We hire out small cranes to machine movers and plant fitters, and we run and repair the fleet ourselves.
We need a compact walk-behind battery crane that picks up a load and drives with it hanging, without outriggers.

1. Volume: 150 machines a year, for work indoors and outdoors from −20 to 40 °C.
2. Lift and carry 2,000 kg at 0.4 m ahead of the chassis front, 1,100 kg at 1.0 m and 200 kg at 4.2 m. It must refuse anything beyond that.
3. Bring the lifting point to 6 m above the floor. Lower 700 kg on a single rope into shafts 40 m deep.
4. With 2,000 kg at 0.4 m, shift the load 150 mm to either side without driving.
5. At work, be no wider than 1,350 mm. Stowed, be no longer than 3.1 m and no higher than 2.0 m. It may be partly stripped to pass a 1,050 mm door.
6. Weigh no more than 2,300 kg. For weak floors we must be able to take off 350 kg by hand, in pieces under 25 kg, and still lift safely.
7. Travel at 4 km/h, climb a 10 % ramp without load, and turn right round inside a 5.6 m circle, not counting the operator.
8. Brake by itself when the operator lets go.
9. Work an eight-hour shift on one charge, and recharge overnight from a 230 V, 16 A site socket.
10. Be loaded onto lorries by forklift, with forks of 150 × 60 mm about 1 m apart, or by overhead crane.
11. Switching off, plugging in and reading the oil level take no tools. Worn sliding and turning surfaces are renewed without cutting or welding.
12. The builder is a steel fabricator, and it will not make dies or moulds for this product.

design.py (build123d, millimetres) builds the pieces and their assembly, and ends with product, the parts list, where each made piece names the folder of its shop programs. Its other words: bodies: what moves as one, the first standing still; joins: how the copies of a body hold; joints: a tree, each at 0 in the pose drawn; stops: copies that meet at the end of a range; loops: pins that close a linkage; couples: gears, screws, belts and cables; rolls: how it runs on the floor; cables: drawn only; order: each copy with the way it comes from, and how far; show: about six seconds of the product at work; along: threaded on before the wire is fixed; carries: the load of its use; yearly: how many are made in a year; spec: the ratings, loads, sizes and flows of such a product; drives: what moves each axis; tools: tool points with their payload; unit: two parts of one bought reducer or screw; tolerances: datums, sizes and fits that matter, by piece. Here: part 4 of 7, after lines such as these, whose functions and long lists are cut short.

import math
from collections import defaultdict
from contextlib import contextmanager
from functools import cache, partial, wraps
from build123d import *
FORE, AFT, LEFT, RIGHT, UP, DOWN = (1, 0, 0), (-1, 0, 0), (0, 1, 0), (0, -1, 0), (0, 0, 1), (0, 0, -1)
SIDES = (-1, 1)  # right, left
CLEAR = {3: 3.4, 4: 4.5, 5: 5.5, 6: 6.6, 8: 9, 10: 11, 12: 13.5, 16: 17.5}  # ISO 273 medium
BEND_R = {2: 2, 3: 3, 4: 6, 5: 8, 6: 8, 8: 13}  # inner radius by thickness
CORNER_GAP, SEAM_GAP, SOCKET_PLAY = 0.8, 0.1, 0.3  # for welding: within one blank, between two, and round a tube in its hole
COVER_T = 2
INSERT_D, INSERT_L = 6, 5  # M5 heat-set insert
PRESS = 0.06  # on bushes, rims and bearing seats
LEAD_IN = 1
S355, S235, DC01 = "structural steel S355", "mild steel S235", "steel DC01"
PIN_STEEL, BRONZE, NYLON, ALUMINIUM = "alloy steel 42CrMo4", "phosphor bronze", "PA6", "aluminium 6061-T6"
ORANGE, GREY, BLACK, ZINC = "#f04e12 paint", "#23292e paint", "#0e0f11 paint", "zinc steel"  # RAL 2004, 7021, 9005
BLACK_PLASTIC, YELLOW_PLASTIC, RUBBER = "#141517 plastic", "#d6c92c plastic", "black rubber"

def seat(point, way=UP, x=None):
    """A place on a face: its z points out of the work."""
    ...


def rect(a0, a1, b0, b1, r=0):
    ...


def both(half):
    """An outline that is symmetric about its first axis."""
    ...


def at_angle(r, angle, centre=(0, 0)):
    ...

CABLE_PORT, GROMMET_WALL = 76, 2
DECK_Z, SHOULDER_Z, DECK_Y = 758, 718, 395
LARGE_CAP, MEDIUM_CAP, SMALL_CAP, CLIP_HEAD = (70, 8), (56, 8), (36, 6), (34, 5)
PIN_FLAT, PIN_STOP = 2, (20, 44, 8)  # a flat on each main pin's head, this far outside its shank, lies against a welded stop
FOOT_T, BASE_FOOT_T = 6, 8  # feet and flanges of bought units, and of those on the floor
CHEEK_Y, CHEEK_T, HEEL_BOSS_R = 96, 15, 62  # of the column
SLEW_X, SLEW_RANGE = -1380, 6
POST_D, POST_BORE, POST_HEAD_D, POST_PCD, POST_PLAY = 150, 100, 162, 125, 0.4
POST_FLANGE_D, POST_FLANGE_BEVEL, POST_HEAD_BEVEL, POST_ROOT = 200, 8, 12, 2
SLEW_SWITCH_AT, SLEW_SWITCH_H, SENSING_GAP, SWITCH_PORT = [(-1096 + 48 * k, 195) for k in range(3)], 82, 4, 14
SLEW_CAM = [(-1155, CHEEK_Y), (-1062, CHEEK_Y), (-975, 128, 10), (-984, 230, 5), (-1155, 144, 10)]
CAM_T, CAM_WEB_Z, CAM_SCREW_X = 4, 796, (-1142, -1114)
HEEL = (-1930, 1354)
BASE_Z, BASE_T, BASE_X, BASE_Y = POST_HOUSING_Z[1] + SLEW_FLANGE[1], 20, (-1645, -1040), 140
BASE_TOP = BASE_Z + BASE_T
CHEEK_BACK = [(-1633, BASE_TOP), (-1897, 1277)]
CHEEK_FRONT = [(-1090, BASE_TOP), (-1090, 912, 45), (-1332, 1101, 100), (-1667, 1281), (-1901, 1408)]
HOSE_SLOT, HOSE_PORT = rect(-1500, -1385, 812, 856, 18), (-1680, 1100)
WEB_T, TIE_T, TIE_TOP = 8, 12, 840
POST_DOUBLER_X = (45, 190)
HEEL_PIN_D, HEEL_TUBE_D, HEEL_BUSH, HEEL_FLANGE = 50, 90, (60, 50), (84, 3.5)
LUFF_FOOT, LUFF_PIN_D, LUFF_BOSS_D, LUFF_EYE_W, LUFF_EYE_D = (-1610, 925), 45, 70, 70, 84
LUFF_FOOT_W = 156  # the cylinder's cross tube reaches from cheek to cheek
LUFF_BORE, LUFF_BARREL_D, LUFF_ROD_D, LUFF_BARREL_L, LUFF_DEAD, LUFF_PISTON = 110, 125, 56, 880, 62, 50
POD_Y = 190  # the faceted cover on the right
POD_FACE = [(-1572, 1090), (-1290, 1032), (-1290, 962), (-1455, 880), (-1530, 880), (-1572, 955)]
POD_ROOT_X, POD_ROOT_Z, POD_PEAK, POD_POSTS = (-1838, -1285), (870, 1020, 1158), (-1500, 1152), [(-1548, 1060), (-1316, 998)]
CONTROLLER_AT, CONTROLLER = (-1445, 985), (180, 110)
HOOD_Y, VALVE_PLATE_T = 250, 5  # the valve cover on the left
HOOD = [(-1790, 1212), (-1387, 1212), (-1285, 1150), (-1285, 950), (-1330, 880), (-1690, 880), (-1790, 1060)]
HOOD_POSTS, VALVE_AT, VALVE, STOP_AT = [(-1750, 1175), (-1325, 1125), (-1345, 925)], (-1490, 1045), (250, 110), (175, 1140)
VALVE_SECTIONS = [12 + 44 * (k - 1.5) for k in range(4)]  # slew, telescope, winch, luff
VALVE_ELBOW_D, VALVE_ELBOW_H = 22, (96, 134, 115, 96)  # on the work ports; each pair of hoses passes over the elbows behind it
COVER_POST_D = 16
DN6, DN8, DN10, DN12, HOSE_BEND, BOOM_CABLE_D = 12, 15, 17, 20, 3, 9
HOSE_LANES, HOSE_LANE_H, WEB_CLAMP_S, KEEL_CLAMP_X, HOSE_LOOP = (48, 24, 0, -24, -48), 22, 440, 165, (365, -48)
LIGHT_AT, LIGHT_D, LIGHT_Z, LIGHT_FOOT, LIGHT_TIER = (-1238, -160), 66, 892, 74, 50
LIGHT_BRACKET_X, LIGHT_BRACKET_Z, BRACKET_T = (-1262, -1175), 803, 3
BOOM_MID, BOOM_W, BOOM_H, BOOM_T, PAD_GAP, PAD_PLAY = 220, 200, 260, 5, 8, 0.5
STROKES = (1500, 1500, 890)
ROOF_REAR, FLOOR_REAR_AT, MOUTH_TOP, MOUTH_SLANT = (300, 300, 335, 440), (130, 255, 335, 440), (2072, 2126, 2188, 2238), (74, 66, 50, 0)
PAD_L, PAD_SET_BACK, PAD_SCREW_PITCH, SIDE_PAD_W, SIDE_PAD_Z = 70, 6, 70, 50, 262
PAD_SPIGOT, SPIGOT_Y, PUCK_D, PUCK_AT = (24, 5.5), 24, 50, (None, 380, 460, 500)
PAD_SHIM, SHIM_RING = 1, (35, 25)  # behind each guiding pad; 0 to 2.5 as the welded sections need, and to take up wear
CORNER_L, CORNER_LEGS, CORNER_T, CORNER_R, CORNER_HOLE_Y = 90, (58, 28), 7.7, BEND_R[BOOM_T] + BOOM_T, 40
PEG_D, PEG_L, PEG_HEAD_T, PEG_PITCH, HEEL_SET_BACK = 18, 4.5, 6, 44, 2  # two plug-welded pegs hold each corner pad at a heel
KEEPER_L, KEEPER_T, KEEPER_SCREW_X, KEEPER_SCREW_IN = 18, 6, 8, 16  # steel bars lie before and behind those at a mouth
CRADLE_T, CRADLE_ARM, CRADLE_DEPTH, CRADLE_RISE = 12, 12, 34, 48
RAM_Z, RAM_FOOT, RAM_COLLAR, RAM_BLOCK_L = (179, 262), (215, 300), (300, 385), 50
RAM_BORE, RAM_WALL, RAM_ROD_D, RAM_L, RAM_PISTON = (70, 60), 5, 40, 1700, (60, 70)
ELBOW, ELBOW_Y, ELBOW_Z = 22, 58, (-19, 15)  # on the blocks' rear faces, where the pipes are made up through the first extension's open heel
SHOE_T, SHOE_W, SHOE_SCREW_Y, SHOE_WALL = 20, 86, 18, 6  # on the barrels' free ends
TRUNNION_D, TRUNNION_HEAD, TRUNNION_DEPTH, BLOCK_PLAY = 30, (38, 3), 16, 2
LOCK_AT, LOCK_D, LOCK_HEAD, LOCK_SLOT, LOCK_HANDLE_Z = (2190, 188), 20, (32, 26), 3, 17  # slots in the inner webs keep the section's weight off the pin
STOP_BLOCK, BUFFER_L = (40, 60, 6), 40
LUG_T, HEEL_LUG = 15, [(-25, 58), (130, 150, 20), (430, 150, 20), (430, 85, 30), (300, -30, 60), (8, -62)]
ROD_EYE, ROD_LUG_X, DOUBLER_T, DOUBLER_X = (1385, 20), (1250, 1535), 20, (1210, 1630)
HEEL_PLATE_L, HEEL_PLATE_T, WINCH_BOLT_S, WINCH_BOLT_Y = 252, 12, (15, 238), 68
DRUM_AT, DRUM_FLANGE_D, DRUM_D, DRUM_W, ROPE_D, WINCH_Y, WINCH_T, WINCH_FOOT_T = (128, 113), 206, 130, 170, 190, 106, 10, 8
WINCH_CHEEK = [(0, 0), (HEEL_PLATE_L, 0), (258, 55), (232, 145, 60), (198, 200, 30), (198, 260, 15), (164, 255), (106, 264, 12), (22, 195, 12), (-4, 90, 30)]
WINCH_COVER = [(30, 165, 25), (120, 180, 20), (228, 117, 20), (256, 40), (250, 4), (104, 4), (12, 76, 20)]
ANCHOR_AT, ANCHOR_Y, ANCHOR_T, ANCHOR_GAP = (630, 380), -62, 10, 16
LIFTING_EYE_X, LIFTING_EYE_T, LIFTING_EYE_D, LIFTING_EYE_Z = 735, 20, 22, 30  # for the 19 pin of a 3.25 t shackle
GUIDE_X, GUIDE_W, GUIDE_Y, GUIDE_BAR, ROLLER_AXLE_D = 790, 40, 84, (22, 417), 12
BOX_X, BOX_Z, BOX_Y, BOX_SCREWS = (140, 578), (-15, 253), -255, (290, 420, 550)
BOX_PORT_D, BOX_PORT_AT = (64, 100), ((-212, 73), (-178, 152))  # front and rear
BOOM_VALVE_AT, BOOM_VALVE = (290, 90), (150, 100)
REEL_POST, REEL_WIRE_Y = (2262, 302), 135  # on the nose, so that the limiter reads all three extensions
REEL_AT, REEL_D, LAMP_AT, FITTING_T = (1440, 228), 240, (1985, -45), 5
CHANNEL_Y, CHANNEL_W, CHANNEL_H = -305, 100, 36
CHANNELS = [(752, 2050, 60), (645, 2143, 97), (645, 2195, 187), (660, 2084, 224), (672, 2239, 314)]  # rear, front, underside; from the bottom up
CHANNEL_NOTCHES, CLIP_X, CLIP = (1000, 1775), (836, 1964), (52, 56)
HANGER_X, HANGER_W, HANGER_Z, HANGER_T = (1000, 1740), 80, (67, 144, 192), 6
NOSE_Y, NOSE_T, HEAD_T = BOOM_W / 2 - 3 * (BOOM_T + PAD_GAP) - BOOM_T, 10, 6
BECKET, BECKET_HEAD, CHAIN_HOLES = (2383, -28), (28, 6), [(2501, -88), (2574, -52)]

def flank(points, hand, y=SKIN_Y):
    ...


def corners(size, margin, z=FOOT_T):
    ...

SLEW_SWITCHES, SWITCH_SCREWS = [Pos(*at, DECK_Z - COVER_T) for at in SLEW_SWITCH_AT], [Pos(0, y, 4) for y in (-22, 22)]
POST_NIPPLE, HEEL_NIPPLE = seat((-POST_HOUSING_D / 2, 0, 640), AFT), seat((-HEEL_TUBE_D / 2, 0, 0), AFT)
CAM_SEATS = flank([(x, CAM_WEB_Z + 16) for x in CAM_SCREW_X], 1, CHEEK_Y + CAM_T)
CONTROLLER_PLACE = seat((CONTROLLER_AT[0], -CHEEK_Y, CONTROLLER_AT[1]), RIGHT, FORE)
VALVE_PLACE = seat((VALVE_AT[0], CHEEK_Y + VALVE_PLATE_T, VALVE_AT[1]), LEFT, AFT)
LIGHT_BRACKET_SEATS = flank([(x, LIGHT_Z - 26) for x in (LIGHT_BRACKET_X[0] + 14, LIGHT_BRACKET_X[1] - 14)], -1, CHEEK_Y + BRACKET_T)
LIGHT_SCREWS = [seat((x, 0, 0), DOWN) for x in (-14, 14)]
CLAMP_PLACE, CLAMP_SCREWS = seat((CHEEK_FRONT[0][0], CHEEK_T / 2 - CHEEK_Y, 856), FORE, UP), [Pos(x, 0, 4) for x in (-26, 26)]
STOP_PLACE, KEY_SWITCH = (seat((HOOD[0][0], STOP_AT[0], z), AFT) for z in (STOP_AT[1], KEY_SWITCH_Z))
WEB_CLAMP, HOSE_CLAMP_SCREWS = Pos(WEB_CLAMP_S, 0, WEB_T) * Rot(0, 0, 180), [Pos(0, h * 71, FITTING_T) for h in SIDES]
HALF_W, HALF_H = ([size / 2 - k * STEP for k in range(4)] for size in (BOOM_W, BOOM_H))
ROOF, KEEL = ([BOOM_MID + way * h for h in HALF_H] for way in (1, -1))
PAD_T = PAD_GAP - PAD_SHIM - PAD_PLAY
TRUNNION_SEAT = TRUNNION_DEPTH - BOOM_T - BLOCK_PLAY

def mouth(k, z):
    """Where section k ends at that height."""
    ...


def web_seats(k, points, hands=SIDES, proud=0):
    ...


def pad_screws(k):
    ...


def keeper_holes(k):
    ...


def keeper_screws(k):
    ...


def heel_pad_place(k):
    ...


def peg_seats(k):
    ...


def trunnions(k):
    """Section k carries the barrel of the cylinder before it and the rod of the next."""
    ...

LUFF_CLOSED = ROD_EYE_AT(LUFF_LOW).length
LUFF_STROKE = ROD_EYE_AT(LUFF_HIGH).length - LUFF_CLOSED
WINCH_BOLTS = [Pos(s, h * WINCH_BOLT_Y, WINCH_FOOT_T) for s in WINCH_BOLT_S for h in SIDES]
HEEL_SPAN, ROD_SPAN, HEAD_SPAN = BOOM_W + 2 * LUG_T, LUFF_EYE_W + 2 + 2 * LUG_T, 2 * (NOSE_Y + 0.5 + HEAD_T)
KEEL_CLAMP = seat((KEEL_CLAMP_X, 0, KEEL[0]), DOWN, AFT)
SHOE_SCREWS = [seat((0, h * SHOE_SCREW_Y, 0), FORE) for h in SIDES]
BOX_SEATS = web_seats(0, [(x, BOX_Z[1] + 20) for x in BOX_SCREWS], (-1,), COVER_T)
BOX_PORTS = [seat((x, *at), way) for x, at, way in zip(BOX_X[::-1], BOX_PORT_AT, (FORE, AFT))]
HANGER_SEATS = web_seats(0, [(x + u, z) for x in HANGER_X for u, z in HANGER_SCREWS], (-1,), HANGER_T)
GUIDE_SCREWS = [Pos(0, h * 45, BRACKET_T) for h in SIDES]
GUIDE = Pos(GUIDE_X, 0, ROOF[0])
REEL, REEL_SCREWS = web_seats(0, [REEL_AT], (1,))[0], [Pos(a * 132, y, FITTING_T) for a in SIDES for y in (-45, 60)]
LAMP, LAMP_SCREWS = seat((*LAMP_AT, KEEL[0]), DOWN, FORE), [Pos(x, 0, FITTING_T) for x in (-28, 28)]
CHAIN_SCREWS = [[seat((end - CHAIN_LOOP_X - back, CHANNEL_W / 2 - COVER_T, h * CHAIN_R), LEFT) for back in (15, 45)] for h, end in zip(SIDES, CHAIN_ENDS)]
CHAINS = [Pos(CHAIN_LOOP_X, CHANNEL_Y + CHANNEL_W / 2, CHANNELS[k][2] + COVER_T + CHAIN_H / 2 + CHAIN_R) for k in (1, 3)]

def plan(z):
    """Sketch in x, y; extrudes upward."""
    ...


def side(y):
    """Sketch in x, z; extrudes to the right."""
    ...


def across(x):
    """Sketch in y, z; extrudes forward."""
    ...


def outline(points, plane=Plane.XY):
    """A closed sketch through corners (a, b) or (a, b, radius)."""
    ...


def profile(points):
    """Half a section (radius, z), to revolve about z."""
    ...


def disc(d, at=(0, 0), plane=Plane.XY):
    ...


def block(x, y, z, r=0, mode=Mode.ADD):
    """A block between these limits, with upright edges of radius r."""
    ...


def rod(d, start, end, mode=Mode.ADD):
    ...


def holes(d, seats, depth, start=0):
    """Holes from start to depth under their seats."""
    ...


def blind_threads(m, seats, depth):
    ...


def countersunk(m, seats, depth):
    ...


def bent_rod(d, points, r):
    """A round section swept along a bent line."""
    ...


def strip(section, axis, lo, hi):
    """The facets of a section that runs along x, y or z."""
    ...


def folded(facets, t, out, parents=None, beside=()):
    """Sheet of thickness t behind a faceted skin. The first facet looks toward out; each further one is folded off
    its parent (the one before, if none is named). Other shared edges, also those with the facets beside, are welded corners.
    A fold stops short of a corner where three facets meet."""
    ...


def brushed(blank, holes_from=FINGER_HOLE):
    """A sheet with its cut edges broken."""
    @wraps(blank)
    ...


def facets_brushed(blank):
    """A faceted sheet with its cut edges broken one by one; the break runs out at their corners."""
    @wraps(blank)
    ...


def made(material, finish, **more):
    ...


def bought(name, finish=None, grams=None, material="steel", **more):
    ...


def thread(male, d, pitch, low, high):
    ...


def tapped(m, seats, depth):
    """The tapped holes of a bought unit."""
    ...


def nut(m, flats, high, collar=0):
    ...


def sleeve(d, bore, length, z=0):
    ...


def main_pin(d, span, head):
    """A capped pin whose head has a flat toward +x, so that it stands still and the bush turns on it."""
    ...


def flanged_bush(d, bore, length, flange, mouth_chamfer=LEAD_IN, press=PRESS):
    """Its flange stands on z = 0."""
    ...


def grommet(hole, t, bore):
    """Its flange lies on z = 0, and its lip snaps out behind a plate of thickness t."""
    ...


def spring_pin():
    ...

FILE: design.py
@bought("inductive limit switch M18 on a flange, 8 mm range, 24 V", "chrome", 120, "brass C360")
def make_slew_limit_switch():
    top = SLEW_SWITCH_H
    with BuildPart() as part:
        block((-11, 11), (-30, 30), (0, 4), 6)
        revolve(profile([(0, 0), (11, 0), (11, 34), (9, 36), (9, top - 20), (11, top - 18), (11, top, 4), (0, top)]), Axis.Z)
        holes(CLEAR[5], SWITCH_SCREWS, 4)
    return part.part


@made(S235, BLACK)
def make_slew_cam():
    (rear, y), (front, _), z = *SLEW_CAM[:2], DECK_Z - COVER_T + SLEW_SWITCH_H + SENSING_GAP + CAM_T
    with BuildPart() as part:
        add(folded([[(a, b, z, *r) for a, b, *r in SLEW_CAM], [(rear, y, z), (rear, y, CAM_WEB_Z, 6), (front, y, CAM_WEB_Z, 6), (front, y, z)]], CAM_T, UP))
        with BuildSketch(side(y)):
            with Locations(*((s.position.X, s.position.Z) for s in CAM_SEATS)):
                SlotCenterToCenter(5, CLEAR[6], 90)  # to set the gap
        extrude(amount=-CAM_T, mode=Mode.SUBTRACT)
    return part.part


# ---- Column weldment ----
@made(S355, ORANGE)
@brushed
def make_column_base():
    with BuildPart() as part:
        extrude(outline(rect(*BASE_X, -BASE_Y, BASE_Y, 25), plan(BASE_Z)), amount=BASE_T)
        holes(POST_FLANGE_D + SOCKET_PLAY, [Pos(SLEW_X, 0, BASE_TOP)], BASE_T)
    return part.part


@made(S355, ORANGE)
def make_post_doubler():
    """One lies on the base before the post and one behind it, from cheek to cheek, so that the post is held over twice the height."""
    with BuildPart() as part:
        extrude(outline(rect(*POST_DOUBLER_X, CHEEK_T - CHEEK_Y, CHEEK_Y - CHEEK_T)), amount=BASE_T)
        holes(POST_HEAD_D + 2 * SEAM_GAP, [Pos(0, 0, BASE_T)], BASE_T)
    return part.part


def column_cheek(hand):
    with BuildPart() as part:
        extrude(outline([*CHEEK_FRONT, HEEL, *CHEEK_BACK[::-1]], side(hand * (CHEEK_Y - CHEEK_T / 2))), amount=CHEEK_T / 2, both=True)
        rod(2 * HEEL_BOSS_R + 2, (HEEL[0], hand * CHEEK_Y, HEEL[1]), (HEEL[0], hand * (CHEEK_Y - CHEEK_T), HEEL[1]))
        extrude(outline([(HEEL[0] - 45, HEEL[1] - 40), CHEEK_BACK[1], HEEL], side(hand * (CHEEK_Y - CHEEK_T / 2))), amount=CHEEK_T / 2, both=True)
        extrude(outline(HOSE_SLOT, side(0)), amount=CHEEK_Y, both=True, mode=Mode.SUBTRACT)
        for d, at in ((HEEL_TUBE_D + SOCKET_PLAY, HEEL), (LUFF_BOSS_D + SOCKET_PLAY, LUFF_FOOT), (CABLE_PORT, HOSE_PORT)):
            holes(d, flank([at], hand, CHEEK_Y), CHEEK_T)
        if hand > 0:
            holes(8, [VALVE_PLACE * s for s in corners(VALVE, 11)], FOOT_T + VALVE_PLATE_T + CHEEK_T)
            holes(6, CAM_SEATS, CAM_T + CHEEK_T)
        else:
            holes(6, [*(CONTROLLER_PLACE * s for s in corners(CONTROLLER, 9)), *LIGHT_BRACKET_SEATS], FOOT_T + CHEEK_T)
            blind_threads(5, [CLAMP_PLACE * s * Pos(0, 0, -4) for s in CLAMP_SCREWS], 10)
    return part.part


@made(S355, ORANGE)
@brushed
def make_right_column_cheek():
    return column_cheek(-1)


@made(S355, ORANGE)
@brushed
def make_left_column_cheek():
    return column_cheek(1)


@made(S355, ORANGE)
@brushed
def make_column_web():
    with BuildPart() as part:
        extrude(outline(rect(12, math.dist(*CHEEK_BACK) - 6, CHEEK_T - CHEEK_Y, CHEEK_Y - CHEEK_T)), amount=WEB_T)
        holes(5, [WEB_CLAMP * s for s in HOSE_CLAMP_SCREWS], FITTING_T + WEB_T)
    return part.part


@bought("hose clamp for four lines of 17 and one of 9", BLACK_PLASTIC, 95, "PA6")
def make_hose_clamp():
    with BuildPart() as part:
        block((-12, 12), (-78, 78), (0, FITTING_T), 5)
        block((-12, 12), (min(HOSE_LANES) - 13, max(HOSE_LANES) + 13), (0, HOSE_LANE_H + 14), 3)
        for d, lanes in ((DN10, HOSE_LANES[:4]), (BOOM_CABLE_D, HOSE_LANES[4:])):
            holes(d + 0.2, [seat((12, y, HOSE_LANE_H), FORE) for y in lanes], 24)
        holes(CLEAR[5], HOSE_CLAMP_SCREWS, FITTING_T)
    return part.part


@made(S355, ORANGE)
def make_column_tie():
    with BuildPart() as part:
        extrude(outline(rect(CHEEK_T - CHEEK_Y, CHEEK_Y - CHEEK_T, BASE_TOP, TIE_TOP), across(CHEEK_FRONT[0][0])), amount=-TIE_T)
    return part.part


@made(S355, ORANGE)
def make_heel_tube():
    d = HEEL_BUSH[0]
    with BuildPart() as part:
        revolve(profile(both([(d / 2, CHEEK_Y - LEAD_IN), (d / 2 + LEAD_IN, CHEEK_Y), (HEEL_TUBE_D / 2, CHEEK_Y)])), Axis.Z)
        holes(6, [HEEL_NIPPLE], HEEL_TUBE_D / 2)
    return part.part


@made(BRONZE, "bronze")
def make_heel_bush():
    return flanged_bush(HEEL_BUSH[0], HEEL_PIN_D + PRESS + 0.04, HEEL_BUSH[1], HEEL_FLANGE)


@made(S355, ORANGE)
def make_luff_boss():
    r, length = LUFF_PIN_D / 2 + 0.08, CHEEK_Y - LUFF_FOOT_W / 2 - 1
    with BuildPart() as part:
        revolve(profile([(r, -length), (LUFF_BOSS_D / 2, -length), (LUFF_BOSS_D / 2, 0), (r + LEAD_IN, 0), (r, -LEAD_IN)]), Axis.Z)
    return part.part


@made(PIN_STEEL, ZINC)
def make_luff_foot_pin():
    return main_pin(LUFF_PIN_D, 2 * CHEEK_Y, MEDIUM_CAP)


@made(S355, ORANGE)
def make_pin_stop():
    length, width, t = PIN_STOP
    with BuildPart() as part:
        block((0, length), (-width / 2, width / 2), (0, t), 2)
    return part.part


LUFF_CYLINDER = "double-acting hydraulic cylinder 110/56, stroke 666, 170 bar, with bushed eyes, counterbalance valve and pressure sensors"


def eye(x, width):
    rod(LUFF_EYE_D, (x, -width / 2, 0), (x, width / 2, 0))
    rod(LUFF_PIN_D + 0.04, (x, -width, 0), (x, width, 0), Mode.SUBTRACT)


@bought(LUFF_CYLINDER, BLACK, 29500)
def make_luff_cylinder_barrel():
    r = LUFF_BARREL_D / 2
    with BuildPart() as part:
        rod(LUFF_BARREL_D, (46, 0, 0), (LUFF_BARREL_L, 0, 0))
        block((0, 50), (-44, 44), (-34, 34))
        eye(0, LUFF_FOOT_W)
        block((255, 345), (-36, 36), (r - 14, r + 44), 5)
        block((560, 585), (-14, 14), (r - 4, r + 32), 3)
        bent_rod(12, [(340, 0, r + 20), (LUFF_BARREL_L - 62, 0, r + 20), (LUFF_BARREL_L - 62, 0, r - 4)], 18)
        rod(LUFF_BORE, (LUFF_DEAD, 0, 0), (LUFF_DEAD + LUFF_PISTON + LUFF_STROKE, 0, 0), Mode.SUBTRACT)
        rod(LUFF_ROD_D + 0.1, (LUFF_DEAD, 0, 0), (LUFF_BARREL_L, 0, 0), Mode.SUBTRACT)
        rod(LUFF_BORE - 12, (LUFF_BARREL_L - 4, 0, 0), (LUFF_BARREL_L, 0, 0), Mode.SUBTRACT)
    return part.part


@bought(LUFF_CYLINDER, "chrome", 22000)
def make_luff_cylinder_rod():
    with BuildPart() as part:
        rod(LUFF_BORE - 0.1, (LUFF_DEAD, 0, 0), (LUFF_DEAD + LUFF_PISTON, 0, 0))
        rod(LUFF_ROD_D, (LUFF_DEAD, 0, 0), (LUFF_CLOSED, 0, 0))
        eye(LUFF_CLOSED, LUFF_EYE_W)
    return part.part


@made(S355, ORANGE)
@brushed
def make_valve_plate():
    with BuildPart() as part:
        extrude(outline(HOOD, side(CHEEK_Y)), amount=-VALVE_PLATE_T)
        holes(LUFF_BOSS_D + 4, flank([LUFF_FOOT], 1, HOOD_Y), HOOD_Y)
        holes(CABLE_PORT + 12, flank([HOSE_PORT], 1, HOOD_Y), HOOD_Y)
        holes(CLEAR[8], [VALVE_PLACE * s for s in corners(VALVE, 11)], FOOT_T + VALVE_PLATE_T)
    return part.part


@bought("open grommet for a 76 hole in 15 plate", RUBBER, 16, "rubber EPDM")
def make_cheek_grommet():
    return grommet(CABLE_PORT, CHEEK_T, CABLE_PORT - 2 * GROMMET_WALL)


def cover_post(length):
    with BuildPart() as part:
        extrude(disc(COVER_POST_D), amount=length)
        blind_threads(6, [Pos(0, 0, length)], 12)
    return part.part


@made(S235, ORANGE)
def make_short_cover_post():
    return cover_post(POD_Y - COVER_T - CHEEK_Y)


@made(S235, ORANGE)
def make_long_cover_post():
    return cover_post(HOOD_Y - COVER_T - CHEEK_Y - VALVE_PLATE_T)


@made(DC01, ORANGE)
@facets_brushed
def make_controller_cover():
    (rear, front), (bottom, waist, top), y = POD_ROOT_X, POD_ROOT_Z, -CHEEK_Y - COVER_T
    slope = lambda a, b: (b[1] - a[1]) / (b[0] - a[0])
    root = [(rear, top), (front, POD_FACE[1][1] + 8), (front, bottom + (front - POD_FACE[3][0]) * slope(*POD_FACE[2:4])), (POD_FACE[3][0], bottom),
            (rear + (bottom - waist) / slope(*POD_FACE[4:6]), bottom), (rear, waist)]
    o, r, peak = [(x, -POD_Y, z) for x, z in POD_FACE], [(x, y, z) for x, z in root], (POD_PEAK[0], y, POD_PEAK[1])
    sides = [[o[k], r[k], r[(k + 1) % 6], o[(k + 1) % 6]] for k in range(1, 6)]
    with BuildPart() as part:
        add(folded([o, *sides, [o[0], peak, o[1]], [o[0], r[0], peak], [o[1], peak, r[1]]], COVER_T, RIGHT, (0, 0, 0, 0, 0, 0, 5, 6)))
        holes(CLEAR[6], flank(POD_POSTS, -1, POD_Y), COVER_T)
        under = Plane(origin=r[3], x_dir=Vector(r[2]) - Vector(r[3]), z_dir=(Vector(r[2]) - Vector(r[3])).cross(Vector(o[3]) - Vector(r[3])))
        extrude(outline(rect(50, 110, -20, 42, 12), under), amount=2 * COVER_T, both=True, mode=Mode.SUBTRACT)
    return part.part


@made(DC01, ORANGE)
@facets_brushed
def make_valve_cover():
    y = CHEEK_Y + VALVE_PLATE_T + 0.5
    with BuildPart() as part:
        add(folded([[(x, HOOD_Y, z) for x, z in HOOD], *strip([*HOOD, HOOD[0]], "y", y, HOOD_Y)], COVER_T, LEFT, (0,) * len(HOOD)))
        holes(CLEAR[6], flank(HOOD_POSTS, 1, HOOD_Y), COVER_T)
        holes(22.3, [STOP_PLACE, KEY_SWITCH], COVER_T)
        extrude(outline(rect(-1520, -1370, y - 20, y + 112, 12), plan(HOOD[4][1])), amount=COVER_T, mode=Mode.SUBTRACT)
    return part.part


@bought("proportional valve bank, 4 sections with relief and unloading valve, 24 V, 170 bar, G3/8", "blackened steel", 14000, "ductile iron")
def make_valve_bank():
    x, y = VALVE[0] / 2, VALVE[1] / 2
    with BuildPart() as part:
        block((-x, x), (-y, y), (0, FOOT_T), 6)
        block((22 - x, x - 22), (8 - y, y - 8), (FOOT_T, 82), 3)
        for at, high in zip(VALVE_SECTIONS, VALVE_ELBOW_H):
            rod(38, (at, -y - 42, 40), (at, y + 42, 40))
            for h in SIDES:
                rod(VALVE_ELBOW_D, (at + h * 10, h * 22, 82), (at + h * 10, h * 22, high + 9))
        holes(CLEAR[8], corners(VALVE, 11), FOOT_T)
    return part.part


@bought("safety crane controller with load moment limiter and telematics, CAN, 24 V", "aluminium", 900, "aluminium A380")
def make_crane_controller():
    x, y = CONTROLLER[0] / 2, CONTROLLER[1] / 2
    with BuildPart() as part:
        block((-x, x), (-y, y), (0, FOOT_T), 6)
        block((18 - x, x - 18), (2 - y, y - 2), (FOOT_T, 42), 8)
        for h in SIDES:
            block((h * 8, h * 62), (-14, 14), (42, 58), 4)
        holes(CLEAR[6], corners(CONTROLLER, 9), FOOT_T)
    return part.part


@bought("emergency stop button 22 mm, two NC contacts", "#c4141c plastic", 55, "PA6", threads=thread(True, 22, 1.5, -14, 0))
def make_emergency_stop_button():
    with BuildPart() as part:
        revolve(profile([(0, -42), (9.5, -42), (9.5, -14), (11, -14), (11, 0), (15, 0), (15, 16), (20, 18), (20, 28, 6), (0, 31)]), Axis.Z)
    return part.part


@bought("key switch 22 mm, 24 V, key free when off", BLACK_PLASTIC, 60, "PA6", threads=thread(True, 22, 1.5, -14, 0))
def make_key_switch():
    with BuildPart() as part:
        revolve(profile([(0, -42), (9.5, -42), (9.5, -14), (11, -14), (11, 0), (15, 0), (15, 8), (10, 12), (10, 20), (0, 20)]), Axis.Z)
        block((-4, 4), (-1, 1), (8, 20), mode=Mode.SUBTRACT)
    return part.part


@bought("panel nut M22 x 1.5", BLACK_PLASTIC, 3, "PA6", threads=thread(False, 22, 1.5, 0, 6))
def make_stop_button_nut():
    return nut(22, 28, 6)


@made(S235, ZINC)
def make_light_bracket():
    (x0, x1), y, (x, far) = LIGHT_BRACKET_X, -CHEEK_Y, LIGHT_AT
    leg = [(x0, y, LIGHT_Z), (x0, y, LIGHT_Z - 45), (x0 + 16, y, LIGHT_BRACKET_Z, 8), (x1, y, LIGHT_BRACKET_Z, 8), (x1, y, LIGHT_Z)]
    shelf = [(x0, y, LIGHT_Z), (x1, y, LIGHT_Z), (x + 24, far - 26, LIGHT_Z, 8), (x0, far - 26, LIGHT_Z, 8)]
    with BuildPart() as part:
        add(folded([shelf, leg], BRACKET_T, UP))
        holes(CLEAR[6], LIGHT_BRACKET_SEATS, BRACKET_T)
        holes(34, flank([((x0 + x1) / 2 + 6, LIGHT_BRACKET_Z + 27)], -1, CHEEK_Y + BRACKET_T), BRACKET_T)
        holes(CLEAR[5], [Pos(*LIGHT_AT, LIGHT_Z) * s for s in LIGHT_SCREWS], 0, -BRACKET_T)
        holes(12, [Pos(*LIGHT_AT, LIGHT_Z)], BRACKET_T)
    return part.part


STACK_LIGHT = "LED stack light 24 V, three tiers with sounder"


def light_socket(z):
    """The bayonet between two tiers, from its mouth down."""
    r = LIGHT_D / 2
    return [(r - 4, z), (r - 4, z - 5), (r - 2.5, z - 5), (r - 2.5, z - 9)]


@bought(STACK_LIGHT, "#d5d6d8 plastic", 140, "PC", threads=tapped(5, LIGHT_SCREWS, 16))
def make_stack_light_base():
    with BuildPart() as part:
        revolve(profile([(0, 0), (LIGHT_D / 2 - 4, 0), (LIGHT_D / 2, 6), (LIGHT_D / 2, LIGHT_FOOT), *light_socket(LIGHT_FOOT), (0, LIGHT_FOOT - 9)]), Axis.Z)
        holes(5, LIGHT_SCREWS, 16)
    return part.part


def lens():
    r = LIGHT_D / 2
    with BuildPart() as part:
        revolve(profile([(r - 7, -9), *light_socket(0)[::-1], (r - 1.5, 0), (r, 2), (r, LIGHT_TIER - 2), (r - 1.5, LIGHT_TIER), *light_socket(LIGHT_TIER), (r - 7, LIGHT_TIER - 9)]), Axis.Z)
    return part.part


@bought(STACK_LIGHT, "#089a74 plastic", 60, "PC")
def make_green_lens():
    return lens()


@bought(STACK_LIGHT, "#f5a802 plastic", 60, "PC")
def make_amber_lens():
    return lens()


@bought(STACK_LIGHT, "#c2101f plastic", 60, "PC")
def make_red_lens():
    return lens()


@bought(STACK_LIGHT, "#d5d6d8 plastic", 30, "PC")
def make_stack_light_cap():
    with BuildPart() as part:
        revolve(profile([(0, -9), *light_socket(0)[::-1], (LIGHT_D / 2, 0), (LIGHT_D / 2, 16, 4), (0, 16)]), Axis.Z)
    return part.part


@bought("spirit level in a metal case", ZINC, 60, "aluminium 6061-T6")
def make_column_level():
    with BuildPart() as part:
        block((-34, 34), (-8, 8), (0, 4), 4)
        rod(15, (-19, 0, 9), (19, 0, 9))
        holes(CLEAR[5], CLAMP_SCREWS, 4)
    return part.part


# ---- Boom sections: two folded halves, seam-welded along the middle of each web ----
def shell_facets(k, upper):
    y, cut = HALF_W[k], ROOF_REAR[k] - FLOOR_REAR_AT[k]
    knee, seam = (FLOOR_REAR_AT[k], ROOF[k] - cut), (max(FLOOR_REAR_AT[k], ROOF_REAR[k] - HALF_H[k]), BOOM_MID)
    z, rear = (ROOF[k], ROOF_REAR[k]) if upper else (KEEL[k], FLOOR_REAR_AT[k])
    web = [(rear, z), (mouth(k, z), z), (mouth(k, BOOM_MID), BOOM_MID), seam, *([knee] if cut and (knee[1] > BOOM_MID) == upper else [])]
    return [both([(rear, y, z), (mouth(k, z), y, z)]), *([(u, h * y, w) for u, w in web] for h in SIDES)]


def shell(k, upper):
    own = lambda seats: [s for s in seats if (s.position.Z > BOOM_MID) == upper]
    pierce = lambda d, seats, proud=0: holes(d, own(seats), BOOM_T + proud) if own(seats) else None
    with BuildPart() as part:
        add(folded(shell_facets(k, upper), BOOM_T, UP if upper else DOWN, (0, 0), shell_facets(k, not upper)))
        pierce(TRUNNION_D + 0.3, trunnions(k))
        if k < 3:
            pierce(CLEAR[5], pad_screws(k))
        if k < 3 and own(keeper_screws(k)):
            countersunk(6, own(keeper_screws(k)), BOOM_T)
        if k > 0:
            pierce(PAD_SPIGOT[0] + 0.3, [*(heel_pad_place(k) * Pos(0, h * SPIGOT_Y, 0) for h in SIDES), *web_seats(k, [(PUCK_AT[k], SIDE_PAD_Z)])])
            pierce(PEG_D + 0.3, peg_seats(k))
        if k == 2:
            pierce(LOCK_D + 0.5, web_seats(k, [LOCK_AT]))
        if k == 3 and not upper:
            with BuildSketch(side(0)):
                with Locations(*((LOCK_AT[0] - out, LOCK_AT[1]) for out in (0, STROKES[2]))):
                    SlotCenterToCenter(LOCK_SLOT, LOCK_D + 0.5, 90)
            extrude(amount=HALF_W[k], both=True, mode=Mode.SUBTRACT)
        if k == 0:
            pierce(6, HANGER_SEATS, HANGER_T)
            pierce(5, [*BOX_SEATS, *(GUIDE * s for s in GUIDE_SCREWS), *(REEL * s for s in REEL_SCREWS), *(LAMP * s for s in LAMP_SCREWS),
                       *(KEEL_CLAMP * s for s in HOSE_CLAMP_SCREWS)], FITTING_T)
    return part.part


@made(S355, ORANGE)
@facets_brushed
def make_base_upper_shell():
    return shell(0, True)


@made(S355, ORANGE)
@facets_brushed
def make_base_lower_shell():
    return shell(0, False)


@made(S355, ORANGE)
@facets_brushed
def make_first_upper_shell():
    return shell(1, True)


@made(S355, ORANGE)
@facets_brushed
def make_first_lower_shell():
    return shell(1, False)


@made(S355, ORANGE)
@facets_brushed
def make_second_upper_shell():
    return shell(2, True)


@made(S355, ORANGE)
@facets_brushed
def make_second_lower_shell():
    return shell(2, False)


@made(S355, ORANGE)
@facets_brushed
def make_third_upper_shell():
    return shell(3, True)


@made(S355, ORANGE)
@facets_brushed
def make_third_lower_shell():
    return shell(3, False)


def cradle(k):
    """The plate that backs a mouth's corner pads."""
    y, r = HALF_W[k] + 0.2, BEND_R[BOOM_T] + BOOM_T
    half = [(-CRADLE_DEPTH, y - 25, 20), (0, y + CRADLE_ARM, 20), (CRADLE_RISE, y + CRADLE_ARM, 5), (CRADLE_RISE, y), (0, y, r)]
    with BuildPart() as part:
        extrude(outline([(a, z, *rest) for z, a, *rest in both(half)], across(0)), amount=CRADLE_T)
    return part.part


@made(S355, ORANGE)
def make_base_cradle():
    return cradle(0)


@made(S355, ORANGE)
def make_first_cradle():
    return cradle(1)


@made(S355, ORANGE)
def make_second_cradle():
    return cradle(2)


def mouth_pad(width, pitch):
    with BuildPart() as part:
        block((-PAD_L / 2, PAD_L / 2), (-width / 2, width / 2), (-PAD_T, 0), 6)
        holes(INSERT_D, [Pos(0, h * pitch / 2, 0) for h in SIDES], PAD_T)
    return part.part


def heel_pad(width):
    with BuildPart() as part:
        block((-PAD_L / 2, PAD_L / 2), (-width / 2, width / 2), (0, PAD_T), 6)
        for h in SIDES:
            rod(PAD_SPIGOT[0], (0, h * SPIGOT_Y, 0), (0, h * SPIGOT_Y, -PAD_SPIGOT[1]))
    return part.part


PAD_W = [2 * (y - BEND_R[BOOM_T] - BOOM_T) for y in HALF_W]


@made(NYLON, YELLOW_PLASTIC)
def make_base_mouth_pad():
    return mouth_pad(PAD_W[1], PAD_SCREW_PITCH)


@made(NYLON, YELLOW_PLASTIC)
def make_first_mouth_pad():
    return mouth_pad(PAD_W[2], PAD_SCREW_PITCH)


@made(NYLON, YELLOW_PLASTIC)
def make_second_mouth_pad():
    return mouth_pad(PAD_W[3], PAD_SCREW_PITCH)


@made(NYLON, YELLOW_PLASTIC)
def make_side_pad():
    return mouth_pad(SIDE_PAD_W, SIDE_PAD_W - 22)


@made(NYLON, YELLOW_PLASTIC)
def make_first_heel_pad():
    return heel_pad(PAD_W[1])


@made(NYLON, YELLOW_PLASTIC)
def make_second_heel_pad():
    return heel_pad(PAD_W[2])


@made(NYLON, YELLOW_PLASTIC)
def make_third_heel_pad():
    return heel_pad(PAD_W[3])


def pad_shim(width, pitch):
    with BuildPart() as part:
        block((-PAD_L / 2, PAD_L / 2), (-width / 2, width / 2), (-PAD_SHIM, 0), 6)
        holes(CLEAR[5], [Pos(0, h * pitch / 2, 0) for h in SIDES], PAD_SHIM)
    return part.part


@made(DC01, ZINC)
def make_base_pad_shim():
    return pad_shim(PAD_W[1], PAD_SCREW_PITCH)


@made(DC01, ZINC)
def make_first_pad_shim():
    return pad_shim(PAD_W[2], PAD_SCREW_PITCH)


@made(DC01, ZINC)
def make_second_pad_shim():
    return pad_shim(PAD_W[3], PAD_SCREW_PITCH)


@made(DC01, ZINC)
def make_side_pad_shim():
    return pad_shim(SIDE_PAD_W, SIDE_PAD_W - 22)


@bought("shim ring DIN 988 25 x 35 x 1", "steel", 4)
def make_pad_shim_ring():
    return sleeve(*SHIM_RING, PAD_SHIM)


def pad_keeper(k):
    """A bar across the flat of a wall. Its face at x = 0 takes the drag of the pads, 8 kN each, and three screws pass it to the wall."""
    y = HALF_W[k] - CORNER_R - 1
    with BuildPart() as part:
        block((0, KEEPER_L), (-y, y), (-KEEPER_T, 0), 2)
        holes(6, keeper_holes(k), KEEPER_T)
    return part.part


@made(S355, ZINC)
def make_base_pad_keeper():
    return pad_keeper(0)


@made(S355, ZINC)
def make_first_pad_keeper():
    return pad_keeper(1)


@made(S355, ZINC)
def make_second_pad_keeper():
    return pad_keeper(2)


def corner_pad(pegged):
    (floor, wall), t = CORNER_LEGS, CORNER_T
    with BuildPart() as part:
        extrude(outline([(0, 0, BEND_R[BOOM_T]), (0, -wall), (-t, -wall), (-t, -t, CORNER_R), (-floor, -t), (-floor, 0)], across(0)), amount=CORNER_L / 2, both=True)
        if pegged:
            holes(PAD_SPIGOT[0], [Pos(h * PEG_PITCH / 2, -CORNER_HOLE_Y, 0) for h in SIDES], t)
    return part.part


@made(NYLON, YELLOW_PLASTIC)
def make_mouth_corner_pad():
    return corner_pad(False)


@made(NYLON, YELLOW_PLASTIC)
def make_heel_corner_pad():
    return corner_pad(True)

@made(S355, ORANGE)
def make_pad_peg():
    r, t = PAD_SPIGOT[0] / 2 - 0.1, PEG_HEAD_T
    with BuildPart() as part:
        revolve(profile([(0, -PEG_L), (PEG_D / 2 - 0.5, -PEG_L), (PEG_D / 2, 0.5 - PEG_L), (PEG_D / 2, 0), (r, 0), (r, t - 0.5), (r - 0.5, t), (0, t)]), Axis.Z)
    return part.part


@made(NYLON, YELLOW_PLASTIC)
def make_side_puck():
    (d, length), r = PAD_SPIGOT, PUCK_D / 2
    with BuildPart() as part:
        revolve(profile([(0, -length), (d / 2, -length), (d / 2, 0), (r, 0), (r, PAD_T - 2), (r - 2, PAD_T), (0, PAD_T)]), Axis.Z)
    return part.part


@made(S355, ORANGE)
def make_extension_stop():
    with BuildPart() as part:
        block((-STOP_BLOCK[0], 0), (-STOP_BLOCK[1] / 2, STOP_BLOCK[1] / 2), (0, STOP_BLOCK[2]), 3)
    return part.part


@bought("polyurethane buffer strip 40 x 60 x 6, 90 Shore A", BLACK_PLASTIC, 17, "TPU")
def make_stop_buffer():
    with BuildPart() as part:
        block((0, BUFFER_L), (-STOP_BLOCK[1] / 2, STOP_BLOCK[1] / 2), (0, STOP_BLOCK[2]))
    return part.part


# ---- Telescope cylinders ----
def block_seats(x, k):
    return flank([(x, 0)], -1, HALF_W[k] - BOOM_T - BLOCK_PLAY) + flank([(x, 0)], 1, HALF_W[k] - BOOM_T - BLOCK_PLAY)


def cross_block(x, k, stage):
    """A block across section k, bored and tapped at both ends for the trunnions."""
    y, z = HALF_W[k] - BOOM_T - BLOCK_PLAY, RAM_BORE[stage] / 2 + RAM_WALL + 2
    block((x - RAM_BLOCK_L / 2, x + RAM_BLOCK_L / 2), (-y, y), (-z, z), 4)
    holes(TRUNNION_D + 0.1, block_seats(x, k), TRUNNION_SEAT)
    holes(12, block_seats(x, k), 30)


def elbows(stage):
    for h in SIDES:
        block((-RAM_BLOCK_L / 2 - ELBOW, -RAM_BLOCK_L / 2), (h * ELBOW_Y - ELBOW / 2, h * ELBOW_Y + ELBOW / 2), (ELBOW_Z[stage] - ELBOW / 2, ELBOW_Z[stage] + ELBOW / 2), 3)


# One valve section works both stages, in a fixed order. A valve in the first piston is tripped at the end of its stroke, and only then passes oil on
# to the second cylinder. The second barrel, once home, trips a valve in its rod's block, and only then can the first stage be drawn in.
SEQUENCE_VALVES = ("stroke-end sequence valve", "plunger sequence valve")
RAM_GRAMS = ((13500, 20500), (13000, 17000))  # rod, barrel
RAM_NOSE = [Pos(RAM_L, 0, 0) * s for s in SHOE_SCREWS]


def ram(k, barrel):
    name = f"double-acting hydraulic cylinder {RAM_BORE[k]}/{RAM_ROD_D}, stroke {STROKES[k]}, 170 bar, fed through its rod, with holding valve and {SEQUENCE_VALVES[k]}, stage {k + 1}"
    threads = tapped(12, [s * Pos(0, 0, -TRUNNION_SEAT) for s in block_seats(0, k + barrel)], 30 - TRUNNION_SEAT) + (tapped(8, RAM_NOSE, 18) if barrel else [])
    return bought(name, BLACK if barrel else "chrome", RAM_GRAMS[k][barrel], threads=threads)


def ram_barrel(k):
    r = RAM_BORE[k] / 2 + RAM_WALL
    with BuildPart() as part:
        revolve(outline([(-RAM_BLOCK_L / 2, 0), (RAM_L, 0), (RAM_L, r - 5), (RAM_L - 15, r), (-RAM_BLOCK_L / 2, r)]), Axis.X)
        cross_block(0, k + 1, k)
        if k == 0:
            elbows(k)
        rod(RAM_BORE[k], (RAM_PISTON[0], 0, 0), (sum(RAM_PISTON) + STROKES[k], 0, 0), Mode.SUBTRACT)
        rod(RAM_ROD_D + 0.1, (-RAM_BLOCK_L, 0, 0), (RAM_PISTON[0], 0, 0), Mode.SUBTRACT)
        holes(8, RAM_NOSE, 18)
    return part.part


def ram_rod(k):
    piston = RAM_COLLAR[k] - RAM_FOOT[k] + RAM_PISTON[0] + STROKES[k]
    with BuildPart() as part:
        rod(RAM_ROD_D, (0, 0, 0), (piston, 0, 0))
        rod(RAM_BORE[k] - 0.1, (piston, 0, 0), (piston + RAM_PISTON[1], 0, 0))
        cross_block(0, k, k)
        if k == 1:
            elbows(k)
            rod(14, (0, 45, 0), (RAM_COLLAR[k] - RAM_FOOT[k] - RAM_BLOCK_L / 2, 45, 0))
    return part.part


@ram(0, True)
def make_first_cylinder_barrel():
    return ram_barrel(0)


@ram(0, False)
def make_first_cylinder_rod():
    return ram_rod(0)


@ram(1, True)
def make_second_cylinder_barrel():
    return ram_barrel(1)


@ram(1, False)
def make_second_cylinder_rod():
    return ram_rod(1)


def barrel_plate(low, high):
    extrude(outline(rect(-SHOE_W / 2, SHOE_W / 2, low, high, 10), across(0)), amount=SHOE_T)
    holes(CLEAR[8], SHOE_SCREWS, 0, -SHOE_T)


@made(NYLON, YELLOW_PLASTIC)
def make_barrel_hanger():
    """On the first barrel's end. It slides along the second barrel over the whole stroke, and so keeps the first clear of the floors."""
    bore, rise = RAM_BORE[1] + 2 * RAM_WALL + 1, RAM_Z[1] - RAM_Z[0] - 0.4
    with BuildPart() as part:
        barrel_plate(-25, rise + bore / 2 + SHOE_WALL)
        holes(bore, [seat((SHOE_T, 0, rise), FORE)], SHOE_T)
    return part.part


@made(NYLON, YELLOW_PLASTIC)
def make_barrel_shoe():
    """On the second barrel's end. It stands on the manual extension's floor, which never leaves it."""
    with BuildPart() as part:
        barrel_plate(KEEL[3] + BOOM_T + 0.3 - RAM_Z[1], 25)
    return part.part


@made(PIN_STEEL, ZINC)
def make_trunnion():
    (d, t), r = TRUNNION_HEAD, TRUNNION_D / 2
    with BuildPart() as part:
        revolve(profile([(0, t), (d / 2, t), (d / 2, 0.2), (r, 0.2), (r, LEAD_IN - TRUNNION_DEPTH), (r - LEAD_IN, -TRUNNION_DEPTH), (0, -TRUNNION_DEPTH)]), Axis.Z)
        countersunk(12, [Pos(0, 0, t)], t + TRUNNION_DEPTH)
    return part.part


def pull_pin(span, head):
    """A pin with a tapered tip, cross-drilled for a linch pin."""
    r, length, (d, t) = LOCK_D / 2, span + 20, head
    revolve(profile([(0, t), (d / 2 - 2, t), (d / 2, t - 2), (d / 2, 0), (r, 0), (r, 4 - length), (r - 3, -length), (0, -length)]), Axis.Z)
    rod(6.5, (-LOCK_D, 0, 9 - length), (LOCK_D, 0, 9 - length), Mode.SUBTRACT)


@made(PIN_STEEL, ZINC)
def make_lock_pin():
    with BuildPart() as part:
        pull_pin(2 * HALF_W[2], LOCK_HEAD)
        rod(10, (-LOCK_D, 0, LOCK_HANDLE_Z), (LOCK_D, 0, LOCK_HANDLE_Z), Mode.SUBTRACT)
    return part.part


@bought("heavy spring pin ISO 8752 10 x 70", "blackened steel", 27, "spring steel")
def make_lock_pin_handle():
    return spring_pin()


@made(PIN_STEEL, ZINC)
def make_becket_pin():
    with BuildPart() as part:
        pull_pin(HEAD_SPAN, BECKET_HEAD)
    return part.part


@bought("linch pin DIN 11023 6 mm", ZINC, 22, "spring steel")
def make_linch_pin():
    with BuildPart() as part:
        rod(6, (-20, 0, 0), (LOCK_D / 2, 0, 0))
        block((LOCK_D / 2, LOCK_D / 2 + 9), (-5, 5), (-14, 4), 2)
        with Locations((-4, 0, -11.5)):
            Torus(19, 1.7)
    return part.part


# ---- Lugs and fittings of the base section ----
@made(S355, ORANGE)
@brushed
def make_heel_lug():
    with BuildPart() as part:
        extrude(outline(HEEL_LUG, side(0)), amount=LUG_T / 2, both=True)
        rod(2 * HEEL_BOSS_R + 4, (0, -LUG_T / 2, 0), (0, LUG_T / 2, 0))
        holes(HEEL_PIN_D, flank([(0, 0)], 1, LUG_T), 2 * LUG_T)
        holes(6, flank([(BOOM_VALVE_AT[0] + s.position.X, BOOM_VALVE_AT[1] + s.position.Y) for s in corners(BOOM_VALVE, 9)], 1, LUG_T), 2 * LUG_T)
    return part.part


@made(PIN_STEEL, ZINC)
def make_heel_pin():
    return main_pin(HEEL_PIN_D, HEEL_SPAN, LARGE_CAP)


@made(S355, ORANGE)
@brushed
def make_keel_doubler():
    with BuildPart() as part:
        block(DOUBLER_X, (BOOM_T - HALF_W[0], HALF_W[0] - BOOM_T), (KEEL[0] - DOUBLER_T, KEEL[0]), 25)
    return part.part


@made(S355, ORANGE)
def make_rod_lug():
    (x, z), top = ROD_EYE, KEEL[0] - DOUBLER_T
    with BuildPart() as part:
        extrude(outline([(ROD_LUG_X[0], top), (ROD_LUG_X[0], top - 5), (x - 24, z - 38, 36), (x + 24, z - 38, 36), (ROD_LUG_X[1], top - 5), (ROD_LUG_X[1], top)], side(0)), amount=LUG_T / 2, both=True)
        holes(LUFF_PIN_D, flank([ROD_EYE], 1, LUG_T), 2 * LUG_T)
        holes(CLEAR[12], flank([(x + h * 75, top - 20) for h in SIDES], 1, LUG_T), 2 * LUG_T)
    return part.part


@made(PIN_STEEL, ZINC)
def make_luff_rod_pin():
    return main_pin(LUFF_PIN_D, ROD_SPAN, MEDIUM_CAP)


@made(S355, ORANGE)
def make_heel_plate():
    with BuildPart() as part:
        extrude(outline(rect(0, HEEL_PLATE_L, -HALF_W[0], HALF_W[0])), amount=-HEEL_PLATE_T)
        holes(12, WINCH_BOLTS, WINCH_FOOT_T + HEEL_PLATE_T)
    return part.part


@made(S355, ORANGE)
def make_anchor_lug():
    z = ANCHOR_AT[1] - ROOF[0]
    with BuildPart() as part:
        extrude(outline([(-44, -z), (44, -z), (14, 22, 18), (-14, 22, 18)], side(0)), amount=ANCHOR_T / 2, both=True)
        holes(CLEAR[12], flank([(0, 0)], 1, ANCHOR_T), 2 * ANCHOR_T)
    return part.part


@made(S355, ORANGE)
def make_lifting_eye():
    # Its low flanks reach round the roof's corners, so that the webs carry the machine's weight
    y = HALF_W[0] + 0.2
    half = [(LIFTING_EYE_Z + 27, 20, 22), (30, 46, 50), (14, y + 10, 16), (-32, y + 10, 4), (-32, y), (0, y, CORNER_R)]
    with BuildPart() as part:
        extrude(outline([(a, z, *rest) for z, a, *rest in both(half)], across(0)), amount=LIFTING_EYE_T / 2, both=True)
        holes(LIFTING_EYE_D, [seat((LIFTING_EYE_T, 0, LIFTING_EYE_Z), FORE)], 2 * LIFTING_EYE_T)
    return part.part


@bought("ISO7040 M12")
def make_lock_nut_m12():
    return nut(12, 18, 10.8, 3.2)


@bought("solid rope thimble DIN 3091 with pressed ferrule for 7 mm rope", ZINC, 220)
def make_rope_thimble():
    with BuildPart() as part:
        extrude(outline([(24, -22, 15), (24, 22, 15), (-58, 4), (-58, -4)], side(0)), amount=5, both=True)
        rod(32, (0, -ANCHOR_GAP / 2, 0), (0, ANCHOR_GAP / 2, 0))
        rod(LOCK_D + 0.5, (0, -ANCHOR_GAP, 0), (0, ANCHOR_GAP, 0), Mode.SUBTRACT)
        rod(15, (-56, 0, 0), (-92, 0, 0))
    return part.part


@made(S235, ZINC)
def make_rope_guide():
    top = GUIDE_BAR[1] - ROOF[0]
    with BuildPart() as part:
        half = [(GUIDE_Y + 22, top + 58), (GUIDE_Y, top + 24), (GUIDE_Y, 0)]
        add(folded(strip([*half, *((-y, z) for y, z in half[::-1])], "x", -GUIDE_W / 2, GUIDE_W / 2), BRACKET_T, LEFT))
        holes(CLEAR[5], GUIDE_SCREWS, BRACKET_T)
        holes(CLEAR[6], [s for h in SIDES for s in flank([(0, top)], h, GUIDE_Y)], BRACKET_T)
    return part.part


def tie_bar(d, length, m):
    with BuildPart() as part:
        extrude(disc(d), amount=length / 2, both=True)
        blind_threads(m, [seat((0, 0, h * length / 2), (0, 0, h)) for h in SIDES], 2 * m + 4)
    return part.part


@made(S355, ZINC)
def make_rope_bar():
    return tie_bar(ROLLER_AXLE_D, 2 * (GUIDE_Y - BRACKET_T), 6)


@made("acetal (POM)", BLACK_PLASTIC)
def make_rope_roller():
    half = GUIDE_Y - BRACKET_T - 1
    return sleeve(GUIDE_BAR[0], ROLLER_AXLE_D + 0.3, 2 * half, -half)


@made(DC01, ORANGE)
@facets_brushed
def make_hose_box():
    (x0, x1), (z0, z1), y, web, lug, x = BOX_X, BOX_Z, BOX_Y, -HALF_W[0] - COVER_T, -HALF_W[0] - LUG_T - 2, BOX_SCREWS[0] - 25
    top = [(x0, y, z1), (x1, y, z1), (x1, lug, z1), (x1 - 8, lug, z1), (x1 - 8, web, z1), (x, web, z1), (x, lug, z1), (x0, lug, z1)]
    facets = [[(x0, y, z0), (x1, y, z0), (x1, y, z1), (x0, y, z1)], top, [(x, web, z1), (x1 - 8, web, z1), (x1 - 8, web, z1 + 32, 6), (x, web, z1 + 32, 6)],
              *([(u, y, z0), (u, lug, z0), (u, lug, z1), (u, y, z1)] for u in BOX_X)]
    with BuildPart() as part:
        add(folded(facets, COVER_T, RIGHT, (0, 1, 0, 0)))
        holes(CLEAR[5], BOX_SEATS, COVER_T)
        for d, place in zip(BOX_PORT_D, BOX_PORTS):
            holes(d, [place], COVER_T)
    return part.part


@bought("open grommet for a 64 hole in 2 sheet", RUBBER, 5, "rubber EPDM")
def make_small_box_grommet():
    return grommet(BOX_PORT_D[0], COVER_T, BOX_PORT_D[0] - 2 * GROMMET_WALL)


@bought("open grommet for a 100 hole in 2 sheet", RUBBER, 10, "rubber EPDM")
def make_large_box_grommet():
    return grommet(BOX_PORT_D[1], COVER_T, BOX_PORT_D[1] - 2 * GROMMET_WALL)


@bought("winch and tool selector valve block with boom angle sensor, 24 V, 170 bar, G3/8, tool flow held to 12 L/min", "aluminium", 2600, "aluminium 6061-T6")
def make_boom_valve():
    x, y = BOOM_VALVE[0] / 2, BOOM_VALVE[1] / 2
    with BuildPart() as part:
        block((-x, x), (-y, y), (0, FOOT_T), 6)
        block((18 - x, x - 18), (-y, y), (FOOT_T, 66), 3)
        for h in SIDES:
            rod(34, (h * 26, y, 38), (h * 26, y + 46, 38))
        holes(CLEAR[6], corners(BOOM_VALVE, 9), FOOT_T)
    return part.part


@bought("spring cable reel with boom length encoder, 5 m, CAN", BLACK, 4200, "aluminium A380")
def make_length_reel():
    with BuildPart() as part:
        block((-144, 144), (-57, 72), (0, FITTING_T), 10)
        revolve(profile([(0, 0), (REEL_D / 2, 0), (REEL_D / 2, 62, 10), (60, 68), (60, 90, 8), (0, 90)]), Axis.Z)
        holes(CLEAR[5], REEL_SCREWS, FITTING_T)
    return part.part


@made(S235, ORANGE)
def make_reel_wire_post():
    return cover_post(REEL_WIRE_Y + 7 - NOSE_Y)


WORK_LAMP, LAMP_AXIS = "LED work lamp 24 V 15 W", (Vector(-38, 0, 76), Vector(42, 0, 94))


@bought(WORK_LAMP, "#c9ced1 plastic", 20, "PC")
def make_work_lamp_lens():
    back, front = LAMP_AXIS
    with BuildPart() as part:
        revolve(seat(front, front - back) * profile([(0, -6), (35, -6), (35, -3), (33, -3), (33, 1), (0, 3)]), Axis(front, front - back))
    return part.part


@bought(WORK_LAMP, BLACK, 430, "aluminium A380")
def make_work_lamp():
    with BuildPart() as part:
        block((-38, 38), (-14, 14), (0, FITTING_T), 6)
        block((-12, 12), (-10, 10), (0, 65))
        rod(76, *LAMP_AXIS)
        add(make_work_lamp_lens(), mode=Mode.SUBTRACT)
        holes(CLEAR[5], LAMP_SCREWS, FITTING_T)
    return part.part


# ---- Winch, measured along and off the heel plate ----
WINCH_UNIT = "hydraulic winch 700 kg: orbit motor, planetary gearbox, spring-applied brake 900 N m, drum encoder, pressure roller, 62 m of rope"


@bought(WINCH_UNIT, BLACK, 13000, S355)
def make_winch_frame():
    with BuildPart() as part:
        block((0, HEEL_PLATE_L), (-WINCH_Y, WINCH_Y), (0, WINCH_FOOT_T))
        for h in SIDES:
            extrude(outline(WINCH_CHEEK, side(h * (WINCH_Y - WINCH_T / 2))), amount=WINCH_T / 2, both=True)
            holes(16, flank([(180, 241)], h, WINCH_Y), WINCH_T)
            extrude(outline([(12, 185), (30, 179), (60, 288), (42, 294)], side(h * (WINCH_Y + 4))), amount=4, both=True)
        for d, (x, z) in ((16, (156, 233)), (34, (78, 221)), (14, (38, 193))):
            rod(d, (x, -WINCH_Y, z), (x, WINCH_Y, z))
        rod(60, (DRUM_AT[0], -WINCH_Y, DRUM_AT[1]), (DRUM_AT[0], WINCH_Y, DRUM_AT[1]))
        holes(CLEAR[12], WINCH_BOLTS, WINCH_FOOT_T)
    return part.part


@bought(WINCH_UNIT, BLACK, 19000, "ductile iron")
def make_winch_drum():
    w = DRUM_W / 2
    with BuildPart() as part:
        revolve(profile(both([(30.05, WINCH_Y - WINCH_T - 0.3), (50, WINCH_Y - WINCH_T - 0.3), (50, w + 8), (DRUM_FLANGE_D / 2, w + 8), (DRUM_FLANGE_D / 2, w), (DRUM_D / 2, w)])), Axis.Z)
    return part.part


@bought(WINCH_UNIT, "#b9bfc0 steel", 12000)
def make_winch_rope():
    turns = 24
    lay = [(ROPE_D / 2 - 2.5 * (k % 2 == 0), DRUM_W * (k / (2 * turns) - 0.5)) for k in range(2 * turns + 1)]
    with BuildPart() as part:
        revolve(profile([(DRUM_D / 2, -DRUM_W / 2), *lay, (DRUM_D / 2, DRUM_W / 2)]), Axis.Z)
    return part.part


@bought(WINCH_UNIT, BLACK, 12500, "cast iron")
def make_winch_motor():
    with BuildPart() as part:
        revolve(profile([(0, WINCH_Y), (62, WINCH_Y), (62, WINCH_Y + 40), (46, WINCH_Y + 44), (46, WINCH_Y + 140, 6), (0, WINCH_Y + 140)]), Axis.Z)
        block((-30, 30), (30, 84), (WINCH_Y + 55, WINCH_Y + 125), 4)
    return part.part


@bought(WINCH_UNIT, "#2a2a2d paint", 2200, "aluminium A356")
def make_winch_end_cover():
    face = -WINCH_Y - 24
    with BuildPart() as part:
        extrude(outline(WINCH_COVER, side(-WINCH_Y)), amount=24)
        rod(64, (DRUM_AT[0], face, DRUM_AT[1]), (DRUM_AT[0], face - 8, DRUM_AT[1]))
        rod(44, (DRUM_AT[0], face - 3, DRUM_AT[1]), (DRUM_AT[0], face - 8, DRUM_AT[1]), Mode.SUBTRACT)
        for x, z in (at_angle(48, a, DRUM_AT) for a in range(45, 360, 90)):
            rod(12, (x, face, z), (x, face - 6, z))
    return part.part


@bought(WINCH_UNIT, "stainless steel", 300, "spring steel")
def make_roller_spring_case():
    y = -WINCH_Y - 21
    with BuildPart() as part:
        rod(22, (72, y, 201), (168, y, 191))
        rod(7, (34, y, 205), (196, y, 188))
        rod(13, (192, -WINCH_Y, 188), (192, y - 8, 188))
        rod(13, (30, -WINCH_Y - 8, 205), (30, y - 8, 205))
        block((108, 160), (-WINCH_Y, -WINCH_Y - 20), (199, 245), 3)
    return part.part


# ---- Hose channels ----
def channel(k):
    rear, front, z = CHANNELS[k]
    with BuildPart() as part:
        add(folded(strip([(CHANNEL_Y, CHANNEL_H), (CHANNEL_Y, 0), (CHANNEL_Y + CHANNEL_W, 0), (CHANNEL_Y + CHANNEL_W, CHANNEL_H)], "x", rear, front), COVER_T, RIGHT))
        for x in CHANNEL_NOTCHES if k == 0 else ():
            extrude(outline(rect(x, x + 72, CHANNEL_H - 15, CHANNEL_H + 10, 4), side(CHANNEL_Y)), amount=-COVER_T, mode=Mode.SUBTRACT)
        if k:
            holes(CLEAR[5], [Pos(0, 0, -z) * CHAINS[(k - 1) // 2] * s for s in CHAIN_SCREWS[(k - 1) % 2]], 0, -COVER_T)
    return part.part


@made(DC01, "#dfe3dc zinc steel")
@brushed
def make_feed_channel():
    return channel(0)


@made(DC01, "#dfe3dc zinc steel")
@brushed
def make_fixed_channel():
    return channel(1)


@made(DC01, "#dfe3dc zinc steel")
@brushed
def make_first_channel():
    return channel(2)


@made(DC01, "#dfe3dc zinc steel")
@brushed
def make_rider_channel():
    return channel(3)


@made(DC01, "#dfe3dc zinc steel")
@brushed
def make_second_channel():
    return channel(4)


@made(DC01, "#dfe3dc zinc steel")
def make_channel_clip():
    w, h = CLIP[0] / 2, CLIP[1] / 2
    with BuildPart() as part:
        extrude(outline([(-w + 6, -h, 3), (w - 6, -h, 3), (w - 6, -4), (w, 2), (w, h, 6), (-w, h, 6), (-w, 2), (6 - w, -4)], side(0)), amount=COVER_T / 2, both=True)
        holes(7, flank([(x, -16) for x in (-10, 10)], 1, COVER_T), 2 * COVER_T)  # plug welds
    return part.part
